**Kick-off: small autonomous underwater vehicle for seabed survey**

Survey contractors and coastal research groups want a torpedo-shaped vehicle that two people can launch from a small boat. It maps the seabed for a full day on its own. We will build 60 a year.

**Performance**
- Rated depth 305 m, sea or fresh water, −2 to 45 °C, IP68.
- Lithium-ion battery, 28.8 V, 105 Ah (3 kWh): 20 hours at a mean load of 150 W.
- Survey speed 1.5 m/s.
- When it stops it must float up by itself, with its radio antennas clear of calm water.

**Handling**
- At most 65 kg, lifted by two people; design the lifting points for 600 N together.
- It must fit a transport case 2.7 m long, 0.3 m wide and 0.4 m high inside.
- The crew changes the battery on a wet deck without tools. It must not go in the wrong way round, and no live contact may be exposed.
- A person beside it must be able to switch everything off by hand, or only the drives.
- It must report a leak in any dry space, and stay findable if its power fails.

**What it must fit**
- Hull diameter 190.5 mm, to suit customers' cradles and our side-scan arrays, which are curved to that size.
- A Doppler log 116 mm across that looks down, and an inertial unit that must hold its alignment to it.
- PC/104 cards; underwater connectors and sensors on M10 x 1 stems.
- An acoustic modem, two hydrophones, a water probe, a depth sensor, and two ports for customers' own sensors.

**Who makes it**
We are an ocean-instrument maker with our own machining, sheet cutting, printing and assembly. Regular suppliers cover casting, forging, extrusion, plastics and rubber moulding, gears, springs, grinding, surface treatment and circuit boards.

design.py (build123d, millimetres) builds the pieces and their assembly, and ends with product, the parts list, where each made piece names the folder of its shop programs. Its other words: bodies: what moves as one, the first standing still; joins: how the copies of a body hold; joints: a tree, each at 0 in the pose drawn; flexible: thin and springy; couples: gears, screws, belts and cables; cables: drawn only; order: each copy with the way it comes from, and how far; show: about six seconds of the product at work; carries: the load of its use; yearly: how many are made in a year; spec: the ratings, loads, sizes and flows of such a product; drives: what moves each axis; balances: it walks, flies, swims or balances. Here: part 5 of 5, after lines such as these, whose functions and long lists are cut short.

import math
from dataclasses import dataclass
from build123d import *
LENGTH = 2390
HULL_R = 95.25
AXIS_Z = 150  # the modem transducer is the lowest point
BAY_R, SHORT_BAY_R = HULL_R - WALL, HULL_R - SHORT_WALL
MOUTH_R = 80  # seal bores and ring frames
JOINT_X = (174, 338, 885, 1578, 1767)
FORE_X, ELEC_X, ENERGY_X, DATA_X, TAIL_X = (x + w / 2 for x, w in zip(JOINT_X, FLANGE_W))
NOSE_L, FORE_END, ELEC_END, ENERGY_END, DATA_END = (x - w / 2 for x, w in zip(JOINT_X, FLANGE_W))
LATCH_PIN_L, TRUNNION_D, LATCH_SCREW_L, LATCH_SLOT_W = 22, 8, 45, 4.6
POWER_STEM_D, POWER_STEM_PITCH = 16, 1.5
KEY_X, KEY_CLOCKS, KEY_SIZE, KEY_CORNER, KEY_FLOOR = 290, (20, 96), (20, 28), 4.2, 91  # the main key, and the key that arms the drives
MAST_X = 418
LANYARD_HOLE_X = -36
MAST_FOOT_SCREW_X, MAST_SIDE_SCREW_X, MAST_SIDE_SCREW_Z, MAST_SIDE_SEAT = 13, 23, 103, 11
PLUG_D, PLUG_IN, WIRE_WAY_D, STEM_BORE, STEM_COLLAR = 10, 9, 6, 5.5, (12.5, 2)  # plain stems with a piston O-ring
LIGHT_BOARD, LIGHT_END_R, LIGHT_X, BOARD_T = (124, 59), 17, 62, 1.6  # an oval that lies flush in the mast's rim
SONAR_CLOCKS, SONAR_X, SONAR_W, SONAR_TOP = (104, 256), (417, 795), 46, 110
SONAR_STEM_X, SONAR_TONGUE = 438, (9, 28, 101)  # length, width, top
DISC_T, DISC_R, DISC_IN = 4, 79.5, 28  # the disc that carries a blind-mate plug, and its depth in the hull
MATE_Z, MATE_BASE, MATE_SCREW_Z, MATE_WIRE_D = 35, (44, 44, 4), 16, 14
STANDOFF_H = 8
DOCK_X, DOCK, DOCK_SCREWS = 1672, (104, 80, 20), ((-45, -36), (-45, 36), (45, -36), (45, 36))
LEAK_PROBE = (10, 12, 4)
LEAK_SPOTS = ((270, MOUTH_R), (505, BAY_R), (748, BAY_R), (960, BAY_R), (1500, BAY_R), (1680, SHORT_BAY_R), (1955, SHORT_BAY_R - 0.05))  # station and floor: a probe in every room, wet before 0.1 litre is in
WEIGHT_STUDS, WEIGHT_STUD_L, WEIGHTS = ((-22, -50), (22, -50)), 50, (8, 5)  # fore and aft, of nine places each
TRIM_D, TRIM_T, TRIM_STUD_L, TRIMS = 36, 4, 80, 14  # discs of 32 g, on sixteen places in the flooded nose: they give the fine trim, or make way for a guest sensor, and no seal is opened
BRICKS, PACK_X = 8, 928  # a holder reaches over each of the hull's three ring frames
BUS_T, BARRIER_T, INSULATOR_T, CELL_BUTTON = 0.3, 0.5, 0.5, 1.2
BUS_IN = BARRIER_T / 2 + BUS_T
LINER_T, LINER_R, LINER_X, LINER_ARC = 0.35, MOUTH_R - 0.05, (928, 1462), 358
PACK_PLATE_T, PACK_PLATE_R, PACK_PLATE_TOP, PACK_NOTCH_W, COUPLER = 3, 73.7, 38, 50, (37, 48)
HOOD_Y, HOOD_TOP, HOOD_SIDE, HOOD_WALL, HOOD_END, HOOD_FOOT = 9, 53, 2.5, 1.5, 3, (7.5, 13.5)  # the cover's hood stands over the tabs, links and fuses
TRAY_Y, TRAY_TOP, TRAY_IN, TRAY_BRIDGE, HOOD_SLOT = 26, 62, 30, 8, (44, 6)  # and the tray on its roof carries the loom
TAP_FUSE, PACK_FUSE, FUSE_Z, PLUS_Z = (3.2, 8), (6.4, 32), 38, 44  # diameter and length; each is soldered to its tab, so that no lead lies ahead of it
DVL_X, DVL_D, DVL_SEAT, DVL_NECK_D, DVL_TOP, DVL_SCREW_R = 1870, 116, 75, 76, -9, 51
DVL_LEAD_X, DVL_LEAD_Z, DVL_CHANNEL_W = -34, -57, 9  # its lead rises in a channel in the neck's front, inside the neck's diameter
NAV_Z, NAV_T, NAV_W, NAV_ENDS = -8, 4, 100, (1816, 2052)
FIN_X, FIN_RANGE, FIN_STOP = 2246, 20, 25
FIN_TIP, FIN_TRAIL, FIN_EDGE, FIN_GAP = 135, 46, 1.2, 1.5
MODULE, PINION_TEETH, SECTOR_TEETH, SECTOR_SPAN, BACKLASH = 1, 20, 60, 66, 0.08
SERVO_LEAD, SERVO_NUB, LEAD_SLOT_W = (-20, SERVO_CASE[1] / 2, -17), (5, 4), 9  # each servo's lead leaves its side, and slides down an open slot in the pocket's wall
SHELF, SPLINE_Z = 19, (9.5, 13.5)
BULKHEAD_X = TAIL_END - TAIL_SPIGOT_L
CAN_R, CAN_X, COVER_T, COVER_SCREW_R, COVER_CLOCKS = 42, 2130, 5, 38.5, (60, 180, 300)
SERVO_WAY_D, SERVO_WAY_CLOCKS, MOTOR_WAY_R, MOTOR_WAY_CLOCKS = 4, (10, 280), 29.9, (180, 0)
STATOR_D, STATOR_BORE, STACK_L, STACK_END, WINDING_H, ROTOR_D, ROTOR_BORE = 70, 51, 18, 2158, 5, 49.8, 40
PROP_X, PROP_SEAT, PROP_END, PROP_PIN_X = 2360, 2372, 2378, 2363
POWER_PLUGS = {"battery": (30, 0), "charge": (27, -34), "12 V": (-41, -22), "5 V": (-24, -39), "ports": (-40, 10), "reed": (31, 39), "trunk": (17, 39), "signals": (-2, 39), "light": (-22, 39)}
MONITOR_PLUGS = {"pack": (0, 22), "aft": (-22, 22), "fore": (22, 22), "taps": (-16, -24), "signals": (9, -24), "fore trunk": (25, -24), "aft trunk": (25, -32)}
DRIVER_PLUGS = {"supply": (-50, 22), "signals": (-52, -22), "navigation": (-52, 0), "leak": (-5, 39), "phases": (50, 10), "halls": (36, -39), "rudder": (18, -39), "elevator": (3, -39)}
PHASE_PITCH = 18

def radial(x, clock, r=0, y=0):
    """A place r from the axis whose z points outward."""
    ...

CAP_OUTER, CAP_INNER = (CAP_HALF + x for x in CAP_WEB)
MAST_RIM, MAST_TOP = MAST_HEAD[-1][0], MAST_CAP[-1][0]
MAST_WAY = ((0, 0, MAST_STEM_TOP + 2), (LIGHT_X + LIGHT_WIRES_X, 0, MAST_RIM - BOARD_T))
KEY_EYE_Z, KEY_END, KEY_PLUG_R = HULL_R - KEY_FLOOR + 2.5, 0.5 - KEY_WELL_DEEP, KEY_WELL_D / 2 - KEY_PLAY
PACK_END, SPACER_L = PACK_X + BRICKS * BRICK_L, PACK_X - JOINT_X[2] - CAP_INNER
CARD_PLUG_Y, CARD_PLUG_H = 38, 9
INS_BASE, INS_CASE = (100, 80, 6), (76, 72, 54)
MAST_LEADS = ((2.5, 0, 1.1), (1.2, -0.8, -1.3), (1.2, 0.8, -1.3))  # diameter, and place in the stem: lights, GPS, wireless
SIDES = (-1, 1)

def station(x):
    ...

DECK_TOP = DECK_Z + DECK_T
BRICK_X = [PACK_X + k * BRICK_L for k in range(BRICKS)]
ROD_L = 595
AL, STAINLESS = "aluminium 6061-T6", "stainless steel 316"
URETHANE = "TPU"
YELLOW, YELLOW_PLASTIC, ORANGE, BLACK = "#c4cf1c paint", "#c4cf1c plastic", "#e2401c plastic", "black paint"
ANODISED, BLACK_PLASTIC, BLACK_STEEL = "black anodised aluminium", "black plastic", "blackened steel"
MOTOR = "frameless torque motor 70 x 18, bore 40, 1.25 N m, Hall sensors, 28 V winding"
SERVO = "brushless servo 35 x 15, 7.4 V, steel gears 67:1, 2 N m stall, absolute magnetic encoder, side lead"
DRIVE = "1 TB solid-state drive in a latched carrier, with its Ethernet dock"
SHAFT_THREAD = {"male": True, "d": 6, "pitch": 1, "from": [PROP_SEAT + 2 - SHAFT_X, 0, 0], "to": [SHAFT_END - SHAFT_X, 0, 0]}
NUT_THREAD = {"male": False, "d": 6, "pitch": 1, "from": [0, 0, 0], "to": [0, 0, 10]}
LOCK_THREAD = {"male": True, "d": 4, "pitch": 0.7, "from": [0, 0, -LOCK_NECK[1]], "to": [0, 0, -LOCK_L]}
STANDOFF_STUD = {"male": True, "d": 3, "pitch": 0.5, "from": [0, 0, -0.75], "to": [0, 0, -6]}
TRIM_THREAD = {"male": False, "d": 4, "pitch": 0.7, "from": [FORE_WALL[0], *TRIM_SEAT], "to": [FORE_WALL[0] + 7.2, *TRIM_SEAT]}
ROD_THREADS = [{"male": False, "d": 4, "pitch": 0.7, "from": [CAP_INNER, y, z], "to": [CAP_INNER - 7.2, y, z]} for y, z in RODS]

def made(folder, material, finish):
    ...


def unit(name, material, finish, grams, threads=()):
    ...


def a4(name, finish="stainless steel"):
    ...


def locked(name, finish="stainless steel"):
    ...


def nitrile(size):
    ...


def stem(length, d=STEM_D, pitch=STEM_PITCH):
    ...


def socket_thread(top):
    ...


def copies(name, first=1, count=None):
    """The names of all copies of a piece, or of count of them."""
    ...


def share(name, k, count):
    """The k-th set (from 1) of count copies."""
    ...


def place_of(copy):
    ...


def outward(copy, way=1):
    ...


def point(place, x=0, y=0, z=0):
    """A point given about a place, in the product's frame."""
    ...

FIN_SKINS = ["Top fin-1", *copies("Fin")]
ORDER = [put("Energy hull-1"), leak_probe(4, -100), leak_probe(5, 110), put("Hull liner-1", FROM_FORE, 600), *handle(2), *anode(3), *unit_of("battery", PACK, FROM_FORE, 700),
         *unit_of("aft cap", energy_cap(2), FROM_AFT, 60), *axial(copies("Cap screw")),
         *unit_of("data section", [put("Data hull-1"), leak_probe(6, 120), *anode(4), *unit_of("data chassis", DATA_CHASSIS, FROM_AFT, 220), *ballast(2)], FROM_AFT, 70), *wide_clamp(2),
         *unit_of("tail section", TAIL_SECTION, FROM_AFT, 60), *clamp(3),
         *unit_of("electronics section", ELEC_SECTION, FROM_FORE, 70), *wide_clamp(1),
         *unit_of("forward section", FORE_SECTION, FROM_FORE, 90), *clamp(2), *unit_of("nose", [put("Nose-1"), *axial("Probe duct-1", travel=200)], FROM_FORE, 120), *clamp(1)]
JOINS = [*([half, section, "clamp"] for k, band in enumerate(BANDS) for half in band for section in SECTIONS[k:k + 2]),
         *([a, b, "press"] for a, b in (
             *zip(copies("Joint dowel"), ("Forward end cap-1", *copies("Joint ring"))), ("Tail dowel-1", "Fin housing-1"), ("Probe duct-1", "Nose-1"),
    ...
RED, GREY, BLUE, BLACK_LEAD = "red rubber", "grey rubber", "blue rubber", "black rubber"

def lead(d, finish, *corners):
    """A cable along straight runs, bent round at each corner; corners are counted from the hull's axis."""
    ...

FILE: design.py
def at(copy, x=0, y=0, z=0):
    return tuple((place_of(copy) * Pos(x, y, z)).position)


def tail_of(copy, stem_l, free):
    """The end of a stem inside the hull, and the straight lead behind it."""
    return at(copy, z=-stem_l), at(copy, z=-stem_l - free)


def down_to(copy, x, y, high, top=BOARD_T):
    """From high over a board down into one of its plugs."""
    return at(copy, x, y, high), at(copy, x, y, top)


def card_plug(name, side, x, high):
    return down_to(f"{name} card-1", x, side * CARD_PLUG_Y, high, BOARD_T + CARD_PLUG_H)


def power_plug(name, high, dx=0, dy=0):
    return down_to("Power board-1", POWER_PLUGS[name][0] + dx, POWER_PLUGS[name][1] + dy, high)


def monitor_plug(name, high, dx=0):
    return down_to("Battery monitor-1", MONITOR_PLUGS[name][0] + dx, MONITOR_PLUGS[name][1], high)


def driver_plug(name, high, dx=0, dy=0):
    return down_to("Tail controller-1", DRIVER_PLUGS[name][0] + dx, DRIVER_PLUGS[name][1] + dy, high)


def lane(y, z, *stations):
    return [(x, y, z) for x in stations]


def ring_way(clock, r, *stations):
    return [tuple(radial(x, clock, r).position) for x in stations]


def probe_lead(k, way):
    """The end of a leak probe that faces forward (-1) or aft, and the straight lead beyond it."""
    return [at(f"Leak probe-{k}", way * x, 0, LEAK_PROBE[2] / 2) for x in (LEAK_PROBE[0] / 2, 18)]


def in_tray(d, y, *stations):
    return lane(y, HOOD_TOP + d / 2 + 0.2, *stations)


def from_fuse(k, d, y):
    """From the fuse on brick k + 1 up through the hood's slot, and along the tray to its end."""
    end = BRICK_X[k] + BUS_IN + 3 + (TAP_FUSE if k else PACK_FUSE)[1]
    rise = end + 2 * d + 1
    return *lane(0, FUSE_Z, end, rise), (rise, 0, HOOD_TOP + d + 0.6), *in_tray(d, y, rise + 14 + 4 * d, TRAY_X[1])


def through_notch(y, z, name, high, dx=0):
    """Aft through the pack plate's notch, and round into a plug of the monitor."""
    above, plug = monitor_plug(name, high, dx)
    return (above[0], y, z), above, plug


def servo_lead(k):
    """Round into a servo's strain relief."""
    x, y, z = SERVO_LEAD
    return [at(f"Servo case-{k}", x, y + SERVO_NUB[1] + free, z) for free in (10, 0)]


def folded(name, high, y, dy=0):
    """From a plug of the tail controller over the plate's end, and into the service loop that lies under the plate."""
    above, plug = driver_plug(name, high, dy=dy)
    aft = NAV_ENDS[1] + 14
    return plug, above, (aft, y, above[2]), *lane(y, NAV_Z - 14, aft, LOOP_X), *lane(y, NAV_Z - 40, LOOP_X, aft)


POWER_CORE, DATA_CORE, SIGNAL_CORE = (0, MATE_Z + 3.6), (2.6, MATE_Z - 3), (-3, MATE_Z - 3)  # side by side in the caps' holes
FORE_PLUG, AFT_PLUG = ELEC_END - DISC_IN, DATA_X + DISC_IN
FORE_SOCKET, AFT_SOCKET = JOINT_X[2] + CAP_OUTER, JOINT_X[3] - CAP_OUTER
TRAY_X, LINER_SEAM = (PACK_X + TRAY_IN - 4, PACK_END - TRAY_IN + 4), (360 + LINER_ARC) / 2
RING_X, DOCK_END, DOCK_Z = JOINT_X[1], DOCK_X + DOCK[0] / 2, DECK_TOP + DOCK[2] / 2
INS_FRONT, INS_BACK = DVL_X - INS_CASE[0] / 2, DVL_X + INS_CASE[0] / 2
MAST_LOW, MAST_HIGH = (Vector(p) + (MAST_X, 0, 0) for p in MAST_WAY)
WINDINGS_X, LOOP_X = STACK_END - STACK_L - WINDING_H, 1975


def from_mast(k, finish, *onward):
    d, x, y = MAST_LEADS[k]
    return lead(d, finish, MAST_HIGH + (x, y, 0), MAST_LOW + (x, y, 0), (MAST_X + x, y, 62), *onward)


FORWARD_LOOM = [
    lead(5, RED, *tail_of("Power port-1", 12, 30), *lane(0, 38, RING_X - 20, 700), *power_plug("ports", 62)),
    lead(4, BLUE, *(at("Power port-1", 0, -5, -z) for z in (12, 42)), *lane(-10, 42, RING_X - 20, 625), *card_plug("Switch", -1, -14, 66)),
    *(lead(4, BLUE, *tail_of(f"Guest port-{k}", 12, 34), *lane(side * 20, 42, RING_X - 20, 620), *card_plug("Switch", side, -27, 66)) for k, side in enumerate(SIDES, 1)),
    *(lead(3, RED, *tail_of(f"Guest port-{k}", 12, 14), *lane(side * 8, 32, RING_X - 20, 700), *power_plug("ports", 56, dy=side * 6)) for k, side in enumerate(SIDES, 1)),
    *(lead(3, GREY, *tail_of(copy, stem_l, 30), *lane(side * 28, 30, RING_X - 20, 530), *card_plug("Computer", side, -27, 54)) for copy, stem_l, side in (("Depth sensor-1", 9, -1), ("Water probe-1", 12, 1))),
    *(lead(3, BLACK_LEAD, *tail_of(f"Hydrophone-{k}", 6, 34), *lane(side * 38, 12, RING_X - 20), *card_plug("Modem", side, -24, 36)) for k, side in enumerate(SIDES, 1)),
    lead(4, BLACK_LEAD, *tail_of("Modem transducer-1", 8.5, 50), *lane(-24, 20, RING_X - 20, 360), *card_plug("Modem", -1, 0, 44)),
    lead(2, GREY, *probe_lead(1, 1), (RING_X - 20, -20, -46), (RING_X + 30, -20, -46), (385, -56, -50), (400, -66, -38), *lane(-66, -26, 414, 604), (604, -66, 10), *card_plug("Computer", -1, 12, 38)),
    lead(2, GREY, *tail_of("Reed switch-1", 6, 30), *lane(-14, 52, 400, 760), *power_plug("reed", 76, -2)),
    lead(2, GREY, *tail_of("Reed switch-2", 6, 14), (370, -50, 40), *lane(-18, 52, 400, 760), *power_plug("reed", 72, 2))]
ELECTRONICS_LOOM = [
    from_mast(0, GREY, *lane(8, 58, 460, 720), *power_plug("light", 82)),
    *(from_mast(k, BLACK_LEAD, *lane(y, 62, 460, 540), *card_plug("Computer", -1, x, 86)) for k, y, x in ((1, -10, -12), (2, -7, -4))),
    *(lead(4, BLACK_LEAD, *ring_way(clock, HULL_R - PLUG_IN, SONAR_STEM_X), *ring_way(clock, 66, SONAR_STEM_X, SONAR_STEM_X - 50), *lane(side * 56, 16, SONAR_STEM_X - 50, SONAR_STEM_X), *card_plug("Sonar", side, -16, 40))
      for clock, side in zip(SONAR_CLOCKS, SIDES)),
    lead(4, BLUE, *tail_of("Service socket-1", 12, 12), *lane(-22, 66, 550, 510), *lane(0, 48, 510, 640), *card_plug("Switch", -1, 14, 72)),
    lead(5, RED, *tail_of("Service socket-2", 12, 12), *lane(24, 66, 590, 560), *lane(24, 50, 560, 620), *lane(0, 62, 680, 780), *power_plug("charge", 86)),
    *(lead(4, BLUE, *card_plug(name, 1, 24, high)[::-1], *card_plug("Switch", 1, x, high)) for name, x, high in (("Computer", -14, 30), ("Sonar", -2, 36), ("Modem", 10, 46))),
    *(lead(3, RED, *card_plug(name, -1, 26, high)[::-1], (730, -30, high - 24), *power_plug(rail, high, *beside))
      for name, rail, high, beside in (("Modem", "12 V", 47, (0, 2.5)), ("Sonar", "12 V", 41, (0, -2.5)), ("Computer", "5 V", 35, (2.5, 0)))),
    lead(3, RED, *card_plug("Switch", -1, 26, 30)[::-1], *power_plug("5 V", 30, -2.5)),
    lead(3, GREY, *card_plug("Computer", 1, 6, 52)[::-1], *power_plug("signals", 52)),
    lead(2, GREY, *probe_lead(3, -1), *lane(0, -76, 708, 545), *probe_lead(2, 1)[::-1]),
    lead(2, GREY, *probe_lead(2, -1), (470, -10, -72), (470, -56, -50), (470, -66, -38), *lane(-66, -30, 484, 610), (610, -66, 10), *card_plug("Computer", -1, 8, 34)),
    lead(6, RED, *lane(*POWER_CORE, FORE_PLUG), *power_plug("battery", 62.6)),
    lead(4, BLUE, *lane(*DATA_CORE, FORE_PLUG, 820), (780, 26, DATA_CORE[1]), *card_plug("Switch", 1, 26, 56)),
    lead(3, GREY, *lane(*SIGNAL_CORE, FORE_PLUG, 830), *power_plug("trunk", 56))]
ENERGY_LOOM = [
    lead(4, BLACK_LEAD, *from_fuse(0, 4, -6), *through_notch(-6, 55, "pack", 30, -3.6)),
    lead(4, RED, (PACK_END - BUS_IN + BUS_T, 0, PLUS_Z), *through_notch(0, PLUS_Z, "pack", 30, 3.6)),
    *(lead(1.2, GREY, *from_fuse(k, 1.2, 13.6 - 1.3 * k), *through_notch(13.6 - 1.3 * k, 54, "taps", 38, 2 * k - 8)) for k in range(1, BRICKS)),
    lead(2, GREY, *tail_of("Pack thermistor-1", 0, 10), (PACK_X - 8, -20, 40), *in_tray(2, -19, *TRAY_X), *through_notch(-19, 54, "signals", 34, -4)),
    lead(2, GREY, *tail_of("Pack thermistor-2", 0, 10), (PACK_END + 8, -12, 44), *through_notch(-12, 44, "signals", 34)),
    lead(2, GREY, *probe_lead(4, 1), *(p for clock in (*range(200, 350, 20), LINER_SEAM) for p in ring_way(clock, BAY_R - 2, LEAK_SPOTS[3][0] + 24)),
         *ring_way(LINER_SEAM, MOUTH_R - 2, LEAK_SPOTS[3][0] + 40, LINER_X[1]), *through_notch(0, 68, "signals", 38, 4)),
    lead(2, GREY, *probe_lead(5, 1), *monitor_plug("signals", 26, 4)),
    lead(6, RED, *lane(*POWER_CORE, FORE_SOCKET, 917.5), (923, 18, 46), *in_tray(6, 17, *TRAY_X), *through_notch(17, 56, "fore", 30)),
    lead(6, RED, *lane(*POWER_CORE, AFT_SOCKET, 1546), *monitor_plug("aft", 38)),
    lead(3, GREY, *lane(*SIGNAL_CORE, FORE_SOCKET, 913), (924, -16, 42), *in_tray(3, -14, *TRAY_X), *through_notch(-14, 55, "fore trunk", 41)),
    lead(3, GREY, *lane(*SIGNAL_CORE, AFT_SOCKET, 1548), *monitor_plug("aft trunk", 46)),
    lead(4, BLUE, *lane(*DATA_CORE, FORE_SOCKET, 913), (926, 24, 39), *in_tray(4, 22.2, *TRAY_X), (PACK_END - 6, *COUPLER), at("Trunk coupler-1", z=-16)),
    lead(4, BLUE, *lane(*DATA_CORE, AFT_SOCKET, 1548), (1524, *COUPLER), at("Trunk coupler-1", z=16))]
TAIL_LOOM = [
    lead(6, RED, *lane(*POWER_CORE, AFT_PLUG, 1760), *lane(44, 42, 1815, 1905), *driver_plug("supply", 38)),
    lead(3, GREY, *lane(*SIGNAL_CORE, AFT_PLUG, 1760), *lane(-44, 34, 1815, 1905), *driver_plug("signals", 30)),
    lead(4, BLUE, *lane(*DATA_CORE, AFT_PLUG, 1700), (DOCK_END + 26, 12, 20), *lane(12, DOCK_Z, DOCK_END + 26, DOCK_END)),
    lead(4, BLUE, *lane(-12, DOCK_Z, DOCK_END, 1750), *lane(-12, 24, 1800, INS_FRONT)),
    lead(3, RED, *lane(-22, DOCK_Z, DOCK_END, 1748), *lane(-44, 22, 1805, 1905), *driver_plug("signals", 18, dy=-4)),
    lead(3, GREY, *lane(0, 32, INS_BACK), *driver_plug("navigation", 28)),
    lead(4, GREY, (DVL_X + DVL_LEAD_X, 0, DVL_LEAD_Z + 5), *lane(0, -33, DVL_X + DVL_LEAD_X, 1798), *lane(12, 24, 1798, INS_FRONT)),
    lead(2, GREY, *probe_lead(6, 1), (1730, 10, -72), *lane(22, -46, 1752, 1780), *lane(44, -43, 1805, 1925), (1976, 44, -62), (1983, 10, -84), *probe_lead(7, 1)[::-1]),
    lead(2, GREY, *probe_lead(7, 1), (1992, 58, -40), (1992, 58, 22), *driver_plug("leak", 18)),
    *(lead(2.2, finish, *folded("phases", 24, 12 + 6 * k, k * PHASE_PITCH), *lane(y, z - MOTOR_WAY_R, 2100, WINDINGS_X))
      for k, (finish, y, z) in enumerate(((RED, -2.3, 1.6), (BLUE, 0, -0.8), (BLACK_LEAD, 2.3, 1.6)), -1)),
    lead(3, GREY, *folded("halls", 26, -12), (2085, -20, -10), *ring_way(MOTOR_WAY_CLOCKS[1], MOTOR_WAY_R, 2095, WINDINGS_X)),
    lead(2.5, GREY, *folded("rudder", 20, -6), (2080, 30, -30), *ring_way(SERVO_WAY_CLOCKS[1], COVER_SCREW_R, 2095, BULKHEAD_X + 2), *servo_lead(1)),
    lead(2.5, GREY, *folded("elevator", 34, -20), (2080, -30, 0), *ring_way(SERVO_WAY_CLOCKS[0], COVER_SCREW_R, 2090, BULKHEAD_X + 2), *servo_lead(2))]
ORANGE_CORD = "#f06a20 rubber"
LANYARDS = [lead(2.5, ORANGE_CORD, at("Switch key-1", 0, -2, KEY_EYE_Z), at("Switch key-1", 0, 12, KEY_EYE_Z), *ring_way(5, 108, KEY_X + 24), *ring_way(3, 102, RING_X + 12),
                 *((MAST_X + LANYARD_HOLE_X + dx, y, MAST_SIDE_SCREW_Z) for dx, y in ((-16, -16), (0, -16), (0, 12)))),
            lead(2.5, ORANGE_CORD, *(at("Switch key-2", x, y, z) for x, y, z in ((0, 2, KEY_EYE_Z), (0, -10, KEY_EYE_Z), (2, -34, KEY_EYE_Z - 2), (3, -60, KEY_EYE_Z - 4))))]
CABLES = [*FORWARD_LOOM, *ELECTRONICS_LOOM, *ENERGY_LOOM, *TAIL_LOOM, *LANYARDS]

CENTRE = point(station(FIN_X))
RATIO = SECTOR_TEETH / PINION_TEETH
FIN_PAIRS = (("rudder", 1, FIN_SKINS[:2]), ("elevator", 2, FIN_SKINS[2:]))

product = {
    "name": "REMUS 300 autonomous underwater vehicle (AUV), lithium-ion battery 28.8 V 105 Ah",
    "yearly": 60,
    "pieces": {
        "Energy hull": made("energy_hull", AL, YELLOW),
        "Nose": made("nose", "acetal (POM)", YELLOW_PLASTIC),
        "Forward end cap": {**made("forward_end_cap", AL, YELLOW), "threads": [TRIM_THREAD]},
        "Electronics hull": made("electronics_hull", AL, YELLOW),
        "Data hull": made("data_hull", AL, YELLOW),
        "Tail housing": made("tail_housing", AL, YELLOW),
        "Fin housing": made("fin_housing", AL, YELLOW),
        "Tail fairing": made("tail_fairing", "PA12", YELLOW),
        "Fairing screw": locked("ISO10642 M3x10", BLACK_STEEL),
        "Joint ring": made("joint_ring", AL, ANODISED),
        "Energy end cap": {**made("energy_end_cap", AL, ANODISED), "threads": ROD_THREADS},
        "Hull O-ring": nitrile("150x3.5"),
        "Joint dowel": a4("ISO2338 3x12"),
        "Guide key": made("guide_key", "acetal (POM)", BLACK_PLASTIC),
        "Wide guide key": made("wide_guide_key", "acetal (POM)", BLACK_PLASTIC),
        "Guide screw": locked("ISO10642 M3x10"),
        "Cap screw": locked("ISO10642 M4x12"),
        "Clamp half": made("clamp_half", AL, BLACK),
        "Clamp screw": a4("ISO4762 M4x20 with nylon patch"),
        "Keeper half": made("keeper_half", AL, BLACK),
        "Latch half": made("latch_half", AL, BLACK),
        "Latch lever": made("latch_lever", STAINLESS, "stainless steel"),
        "Latch pin": a4("ISO2338 3x22"),
        "Latch trunnion": made("latch_trunnion", STAINLESS, "stainless steel"),
        "Latch toe": made("latch_toe", STAINLESS, "stainless steel"),
        "Latch spring": unit("stainless disc springs 10 x 4.2 x 0.6, ten nested pairs, free height 14.5", "stainless steel 301", "stainless steel", 6),
        "Latch screw": a4(f"ISO4762 M4x{LATCH_SCREW_L} with nylon patch"),
        "Lock screw": unit("captive low knurled thumb screw M4 x 9, head 16, with nylon patch", STAINLESS, BLACK_STEEL, 6, [LOCK_THREAD]),
        "Guest port": unit("subsea bulkhead connector, 8 pins, M10 stem, with dummy plug", "stainless steel 316", "black rubber", 55, stem(12)),
        "Power port": unit("subsea power bulkhead connector, 25 A with Ethernet, M16 stem, with dummy plug", "stainless steel 316", "black rubber", 110, stem(12, POWER_STEM_D, POWER_STEM_PITCH)),
        "Depth sensor": unit("flush depth sensor 40 bar, M10 stem", "stainless steel 316", "stainless steel", 18, stem(9)),
        "Water probe": unit("conductivity and temperature probe, M10 stem", "titanium grade 2", "dark grey plastic", 70, stem(12)),
        "Probe duct": made("probe_duct", "PVC", "grey plastic"),
        "Pinger": unit("emergency pinger 27 kHz, self-powered, M4 stud", "titanium grade 2", "dark grey plastic", 75, stem(6, 4, 0.7)),
        "Vacuum valve": unit("vacuum and relief vent valve with cap, M10 stem", AL, ANODISED, 8, stem(10)),
        "Vent": unit("pressure relief valve with a knurled vent knob, 400 m, M10 stem", AL, ANODISED, 10, stem(10)),
        "Anode": unit("zinc anode 14 x 6", "zinc", "zinc", 6),
        "Anode screw": a4("ISO4762 M4x12"),
        "Hydrophone": unit("long-baseline hydrophone 40 x 5, M10 stem", "ceramic in urethane", "black rubber", 30, stem(6)),
        "Acoustic window": unit("black acoustic polyurethane casting resin", "polyurethane", "black rubber", 21),
        "Bonding screw": a4("ISO10642 M3x8"),
        "Modem transducer": unit("acoustic modem transducer 20-30 kHz, M10 stem", "ceramic in urethane", "black rubber", 420, stem(8.5)),
        "Switch key": made("switch_key", "PA12", BLACK),
        "Key magnet": {"bought": "MAGNET 8x5"},
        "Key potting": unit("epoxy potting resin", "epoxy", BLACK_PLASTIC, 0.2),
        "Key O-ring": nitrile("13.5x1.5"),
        "Reed switch": unit("reed switch 100 V 0.5 A, barrel with M6 stem", "pa66", BLACK_PLASTIC, 6, stem(6, 6, 1)),
        "Stem O-ring": nitrile("12x1.5"),
        "Power port O-ring": nitrile("18x1.5"),
        "Handle bar": made("handle_bar", AL, BLACK),
        "Handle foot": made("handle_foot", AL, BLACK),
        "Handle screw": locked("ISO10642 M6x20"),
        "Foot screw": locked("ISO4762 M4x12", BLACK_STEEL),
        "Mast": made("mast", URETHANE, ORANGE),
        "Mast cap": made("mast_cap", URETHANE, ORANGE),
        "Mast potting": unit("clear polyurethane potting resin", "polyurethane", "clear", 181),
        "Light board": made("light_board", "FR4", "green"),
        "Antenna": unit("GPS ceramic patch antenna 25 x 25 x 4, pin feed", "ceramic", "#c8b89a plastic", 10),
        "Mast foot": made("mast_foot", AL, ANODISED),
        "Mast foot screw": locked("ISO4762 M4x20"),
        "Mast screw": locked("ISO7380 M3x8"),
        "Mast stem": made("mast_stem", STAINLESS, "stainless steel"),
        "Stem potting": unit("epoxy potting resin", "epoxy", BLACK_PLASTIC, 0.6),
        "Plug O-ring": nitrile("7.5x1.5"),
        "Service socket": unit("subsea bulkhead socket for Ethernet or 15 A charging, M10 stem, with sealing cap", "stainless steel 316", BLACK_PLASTIC, 30, stem(12)),
        "Port guard": made("port_guard", "PA12", BLACK),
        "Guard screw": locked("ISO4762 M4x12", BLACK_STEEL),
        "Side-scan array": unit("side-scan sonar transducer 900/1800 kHz for a 7.5 inch hull, on an aluminium back with a water-blocked stainless stem", "ceramic in urethane", "black rubber", 520),
        "Sonar dowel": a4("ISO2338 5x14"),
        "Sonar end": made("sonar_end", "PA12", BLACK),
        "Sonar screw": locked("ISO4762 M4x16", BLACK_STEEL),
        "Long rail": made("long_rail", AL, "aluminium"),
        "Short rail": made("short_rail", AL, "aluminium"),
        "Electronics deck": made("electronics_deck", AL, "aluminium"),
        "Data deck": made("data_deck", AL, "aluminium"),
        "Plug disc": made("plug_disc", AL, "aluminium"),
        "Splash cover": made("splash_cover", "PA12", "white plastic"),
        "Splash O-ring": nitrile("13.5x1.5"),
        "Ring screw": locked("ISO4762 M4x12"),
        "Disc screw": locked("ISO4762 M4x12"),
        "Deck screw": locked("ISO4762 M4x10"),
        "Ballast weight": made("ballast_weight", "brass C260", "brass"),
        "Ballast screw": locked(f"ISO4017 M6x{WEIGHT_STUD_L}"),
        "Ballast nut": a4("ISO7040 M6"),
        "Trim weight": made("trim_weight", STAINLESS, "stainless steel"),
        "Trim stud": locked(f"ROD M4x{TRIM_STUD_L}"),
        "Trim nut": a4("ISO10511 M4"),
        "Blind-mate plug": unit("floating blind-mate plug, 2 x 30 A and 16 signal contacts", "pbt", BLACK_PLASTIC, 50),
        "Blind-mate socket": unit("sealed blind-mate socket with guide pins, 2 x 30 A and 16 signal contacts", "pbt", "dark grey plastic", 40),
        "Socket O-ring": nitrile("16x1.5"),
        "Connector screw": locked("ISO4762 M4x10"),
        "Modem card": unit("acoustic modem card PC/104, 12 V 8 W", "FR4", "green", 120),
        "Sonar card": unit("side-scan sonar processor card PC/104, 12 V 10 W", "FR4", "green", 110),
        "Computer card": unit("main computer card PC/104 with GPS, wireless LAN and CAN, 5 V 8 W", "FR4", "green", 170),
        "Switch card": unit("gigabit Ethernet switch card PC/104, 8 ports, 5 V 3 W", "FR4", "green", 80),
        "Power board": made("power_board", "FR4", "green"),
        "Standoff": unit("male-female hexagon standoff M3 x 8 + 6, 5.5 across flats, brass", "brass", "brass", 1.78, [STANDOFF_STUD, socket_thread(STANDOFF_H)]),
        "Board screw": locked("ISO7380 M3x6"),
        "Drive dock": unit(DRIVE, AL, ANODISED, 130),
        "Data drive": unit(DRIVE, AL, "#b02020 paint", 110),
        "Dock screw": locked("ISO7380 M3x6"),
        "Leak probe": unit("self-adhesive leak probe", "pvc", "blue plastic", 1),
        "Cell": unit("lithium-ion cell 18650, 3.6 V, 3.5 Ah, with folded nickel solder tags", "nickel-plated steel", "#22b8c8 plastic", 47),
        "Cell holder": made("cell_holder", "PC-ABS V0", BLACK_PLASTIC),
        "Bus plate": made("bus_plate", "steel DC01", "nickel"),
        "Bus link": made("bus_link", "steel DC01", "nickel"),
        "Cell insulator": made("cell_insulator", "phenolic laminate", "#4f6b5e plastic"),
        "Brick barrier": made("brick_barrier", "phenolic laminate", "#4f6b5e plastic"),
        "Pack fuse": unit("ceramic fuse 6.3 x 32, 30 A, 125 V DC, 10 kA breaking, with solder tag", "copper", "white plastic", 4),
        "Tap fuse": unit("axial ceramic fuse 3.2 x 8, 1 A, 125 V DC, sleeved, with solder tag", "copper", "green plastic", 0.3),
        "Pack cover": made("pack_cover", "PA12", "white plastic"),
        "Pack runner": made("pack_runner", "acetal (POM)", "white plastic"),
        "Hull liner": made("hull_liner", "PET", "white plastic"),
        "Tie rod": a4(f"ROD M4x{ROD_L}"),
        "Pack spacer": made("pack_spacer", AL, "aluminium"),
        "Pack plate": made("pack_plate", AL, "aluminium"),
        "Plate edging": unit("self-adhesive rubber edge trim for 3 mm sheet, cut to length", "rubber EPDM", "black rubber", 1.6),
        "Trunk coupler": unit("gigabit Ethernet panel coupler, M12 x 1 stem", "brass", "nickel", 22, stem(16, 12)),
        "Pack spring": unit("disc springs DIN 2093 A 8 x 4.2 x 0.4, seven in series, free height 4.2", "spring steel", "blackened steel", 0.8),
        "Pack nut": a4("ISO10511 M4"),
        "Tray rail": made("tray_rail", AL, "aluminium"),
        "Tray screw": a4("TAPPING 2.9x9.5"),
        "Battery monitor": made("battery_monitor", "FR4", "green"),
        "Pack thermistor": unit("NTC thermistor probe 10 k, 6 x 30", "epoxy", BLACK_PLASTIC, 2),
        "Doppler log": unit("phased-array Doppler velocity log 300 kHz, 28 V 4 W", "urethane and aluminium", "#2a1614 plastic", 850),
        "Doppler O-ring": nitrile("82x2.5"),
        "Doppler screw": locked("ISO4762 M4x12"),
        "Navigation frame": made("navigation_frame", AL, "aluminium"),
        "Bonded seal": unit("bonded seal M4, 4.5 x 7 x 1, nitrile, 400 bar", "rubber NBR", "black rubber", 0.2),
        "Flank screw": locked("ISO4762 M4x30", BLACK_STEEL),
        "Navigation plate": made("navigation_plate", AL, "aluminium"),
        "Navigation dowel": a4("ISO2338 3x14"),
        "Inertial unit": unit("fibre-optic inertial navigation unit, 28 V 10 W", AL, "#35507a paint", 620),
        "Inertial unit screw": locked("ISO4762 M4x20"),
        "Tail controller": made("tail_controller", "FR4", "green"),
        "Top fin": made("fin", URETHANE, ORANGE),
        "Fin": made("fin", URETHANE, BLACK_PLASTIC),
        "Fin spar": made("fin_spar", AL, ANODISED),
        "Fin screw": locked("ISO10642 M3x8", BLACK_STEEL),
        "Fin shaft": made("fin_shaft", STAINLESS, "stainless steel"),
        "Seal cartridge": made("seal_cartridge", AL, ANODISED),
        "Fin bush": unit("flanged plain bush 8 x 10 x 5.5, flange 15, plastic", "acetal (POM)", "dark grey plastic", 0.37),
        "Fin seal": nitrile("8x1.8"),
        "Cartridge O-ring": nitrile("13.5x1.5"),
        "Yoke": made("yoke", AL, "aluminium"),
        "Yoke pin": {**unit("slotted spring pin ISO 8752 2 x 16, heavy duty, 2.82 kN", "spring steel", "steel", 0.24), "flexible": True},
        "Sector gear": made("sector_gear", "phosphor bronze", "bronze"),
        "Pinion": made("pinion", "stainless steel 303", "stainless steel"),
        "Pinion screw": locked("ISO7380 M3x6"),
        "Servo frame": made("servo_frame", AL, "aluminium"),
        "Servo case": unit(SERVO, AL, ANODISED, 42),
        "Servo output": unit(SERVO, "steel", "steel", 1.2, [socket_thread(SPLINE_Z[1])]),
        "Servo screw": locked("ISO4762 M3x8"),
        "Frame screw": locked("ISO10642 M3x12"),
        "Motor housing": made("motor_housing", AL, "aluminium"),
        "Bulkhead dowel": a4("ISO2338 3x10"),
        "Bulkhead screw": locked("ISO4762 M3x12"),
        "Tail O-ring": nitrile("103x2.5"),
        "Tail dowel": a4("ISO2338 3x8"),
        "Tail screw": locked("ISO4762 M4x16"),
        "Motor stator": unit(MOTOR, "laminated silicon steel", "steel", 163),
        "Motor windings": unit(MOTOR, "copper, potted", "copper", 110),
        "Motor rotor": unit(MOTOR, "steel ring with neodymium magnets", "nickel", 112),

        "Rotor hub": made("rotor_hub", AL, "aluminium"),
        "Rotor key": unit("parallel key DIN 6885 A 3 x 3 x 16", "steel C45", "steel", 1.1),
        "Motor cover": made("motor_cover", AL, "aluminium"),
        "Grommet": unit("cable grommet for a 10 mm hole, bore 8", "rubber EPDM", "black rubber", 0.5),
        "Lead sleeve": unit("silicone sleeving 3 x 0.5", "silicone", "white rubber", 0.3),
        "Cover screw": locked("ISO4762 M3x12"),
        "Propeller shaft": {**made("propeller_shaft", STAINLESS, "stainless steel"), "threads": [SHAFT_THREAD]},
        "Bearing inner ring": {"bought": "BEARING 6000"},
        "Bearing outer ring": {"bought": "BEARING 6000"},
        "Shaft circlip": unit("shaft circlip DIN 471 10 x 1, groove 9.6 x 1.1", "spring steel", "blackened steel", 0.43),
        "Bore circlip": unit("bore circlip DIN 472 26 x 1.2, groove 27.2 x 1.3", "spring steel", "blackened steel", 1.6),
        "Backing ring": made("backing_ring", STAINLESS, "stainless steel"),
        "Shaft seal": unit("high-pressure rotary shaft seal 9 x 26 x 7, sprung PTFE lip, rubber-covered steel case, 50 bar", "rubber FKM", "black rubber", 6),
        "Propeller": made("propeller", "PA6-GF30", BLACK_PLASTIC),
        "Drive pin": a4("ISO2338 3x20"),
        "Propeller nut": unit("self-locking domed cap nut DIN 986 M6, nylon insert", STAINLESS, "stainless steel", 4.5, [NUT_THREAD]),
    },
    "bodies": {
        "hull": ["Energy hull-1"],
        **{name: [*fins, f"Yoke-{k}", f"Sector gear-{k}", *share("Fin spar", k, 2), *share("Fin shaft", k, 2), *share("Fin screw", k, 2), *share("Yoke pin", k, 2)] for name, k, fins in FIN_PAIRS},
        **{f"{name} pinion": [f"Pinion-{k}", f"Pinion screw-{k}", f"Servo output-{k}"] for name, k, _ in FIN_PAIRS},
        "propeller": ["Propeller-1", "Propeller nut-1", "Drive pin-1", "Propeller shaft-1", "Rotor hub-1", "Rotor key-1", "Motor rotor-1", *copies("Bearing inner ring"), *copies("Shaft circlip")],
    },
    "joins": JOINS,
    "joints": [
        *({"name": name, "type": "hinge", "on": "hull", "moves": name, "at": CENTRE, "axis": outward(f"Sector gear-{k}"), "range": [-FIN_RANGE, FIN_RANGE]} for name, k, _ in FIN_PAIRS),
        *({"name": f"{name} servo", "type": "hinge", "on": "hull", "moves": f"{name} pinion", "at": point(place_of(f"Pinion-{k}")), "axis": outward(f"Pinion-{k}")} for name, k, _ in FIN_PAIRS),
        {"name": "propeller", "type": "hinge", "on": "hull", "moves": "propeller", "at": point(station(PROP_X)), "axis": [-1, 0, 0]},
    ],
    "couples": [{"follows": f"{name} servo", "drive": name, "ratio": -RATIO, "between": [f"Pinion-{k}", f"Sector gear-{k}"]} for name, k, _ in FIN_PAIRS],
    "drives": [
        *({"joint": name, "by": [f"Servo case-{k}", f"Servo output-{k}"], "rated": 2, "peak": 3, "speed": 60} for name, k, _ in FIN_PAIRS),
        {"joint": "propeller", "by": ["Motor stator-1", "Motor rotor-1"], "rated": 1.25, "peak": 1.5, "speed": 12600},
    ],
    "cables": CABLES,
    "order": ORDER,
    "balances": True,
    "show": [
        {"move": {"propeller": 540}, "seconds": 1, "steady": True},
        {"move": {"propeller": 1260, "elevator": FIN_RANGE}, "seconds": 1, "steady": True},
        {"move": {"propeller": 1980, "elevator": -FIN_RANGE}, "seconds": 1, "steady": True},
        {"move": {"propeller": 2700, "elevator": 0, "rudder": FIN_RANGE}, "seconds": 1, "steady": True},
        {"move": {"propeller": 3420, "rudder": -FIN_RANGE}, "seconds": 1, "steady": True},
        {"move": {"propeller": 3960, "rudder": 0}, "light": True, "seconds": 1, "steady": True},
    ],
    "carries": [{"on": ["Handle bar-1", "Handle bar-3"], "newtons": 600, "way": [0, 0, 1]}],
    "spec": {"size": [LENGTH, 2 * FIN_TIP, AXIS_Z + MAST_TOP], "grams": 58500, "depth_m": 305, "volts": 28.8, "watts": 150, "run_hours": 20, "ip": 68, "use": "outdoor, wet", "celsius": [-2, 45]},
}
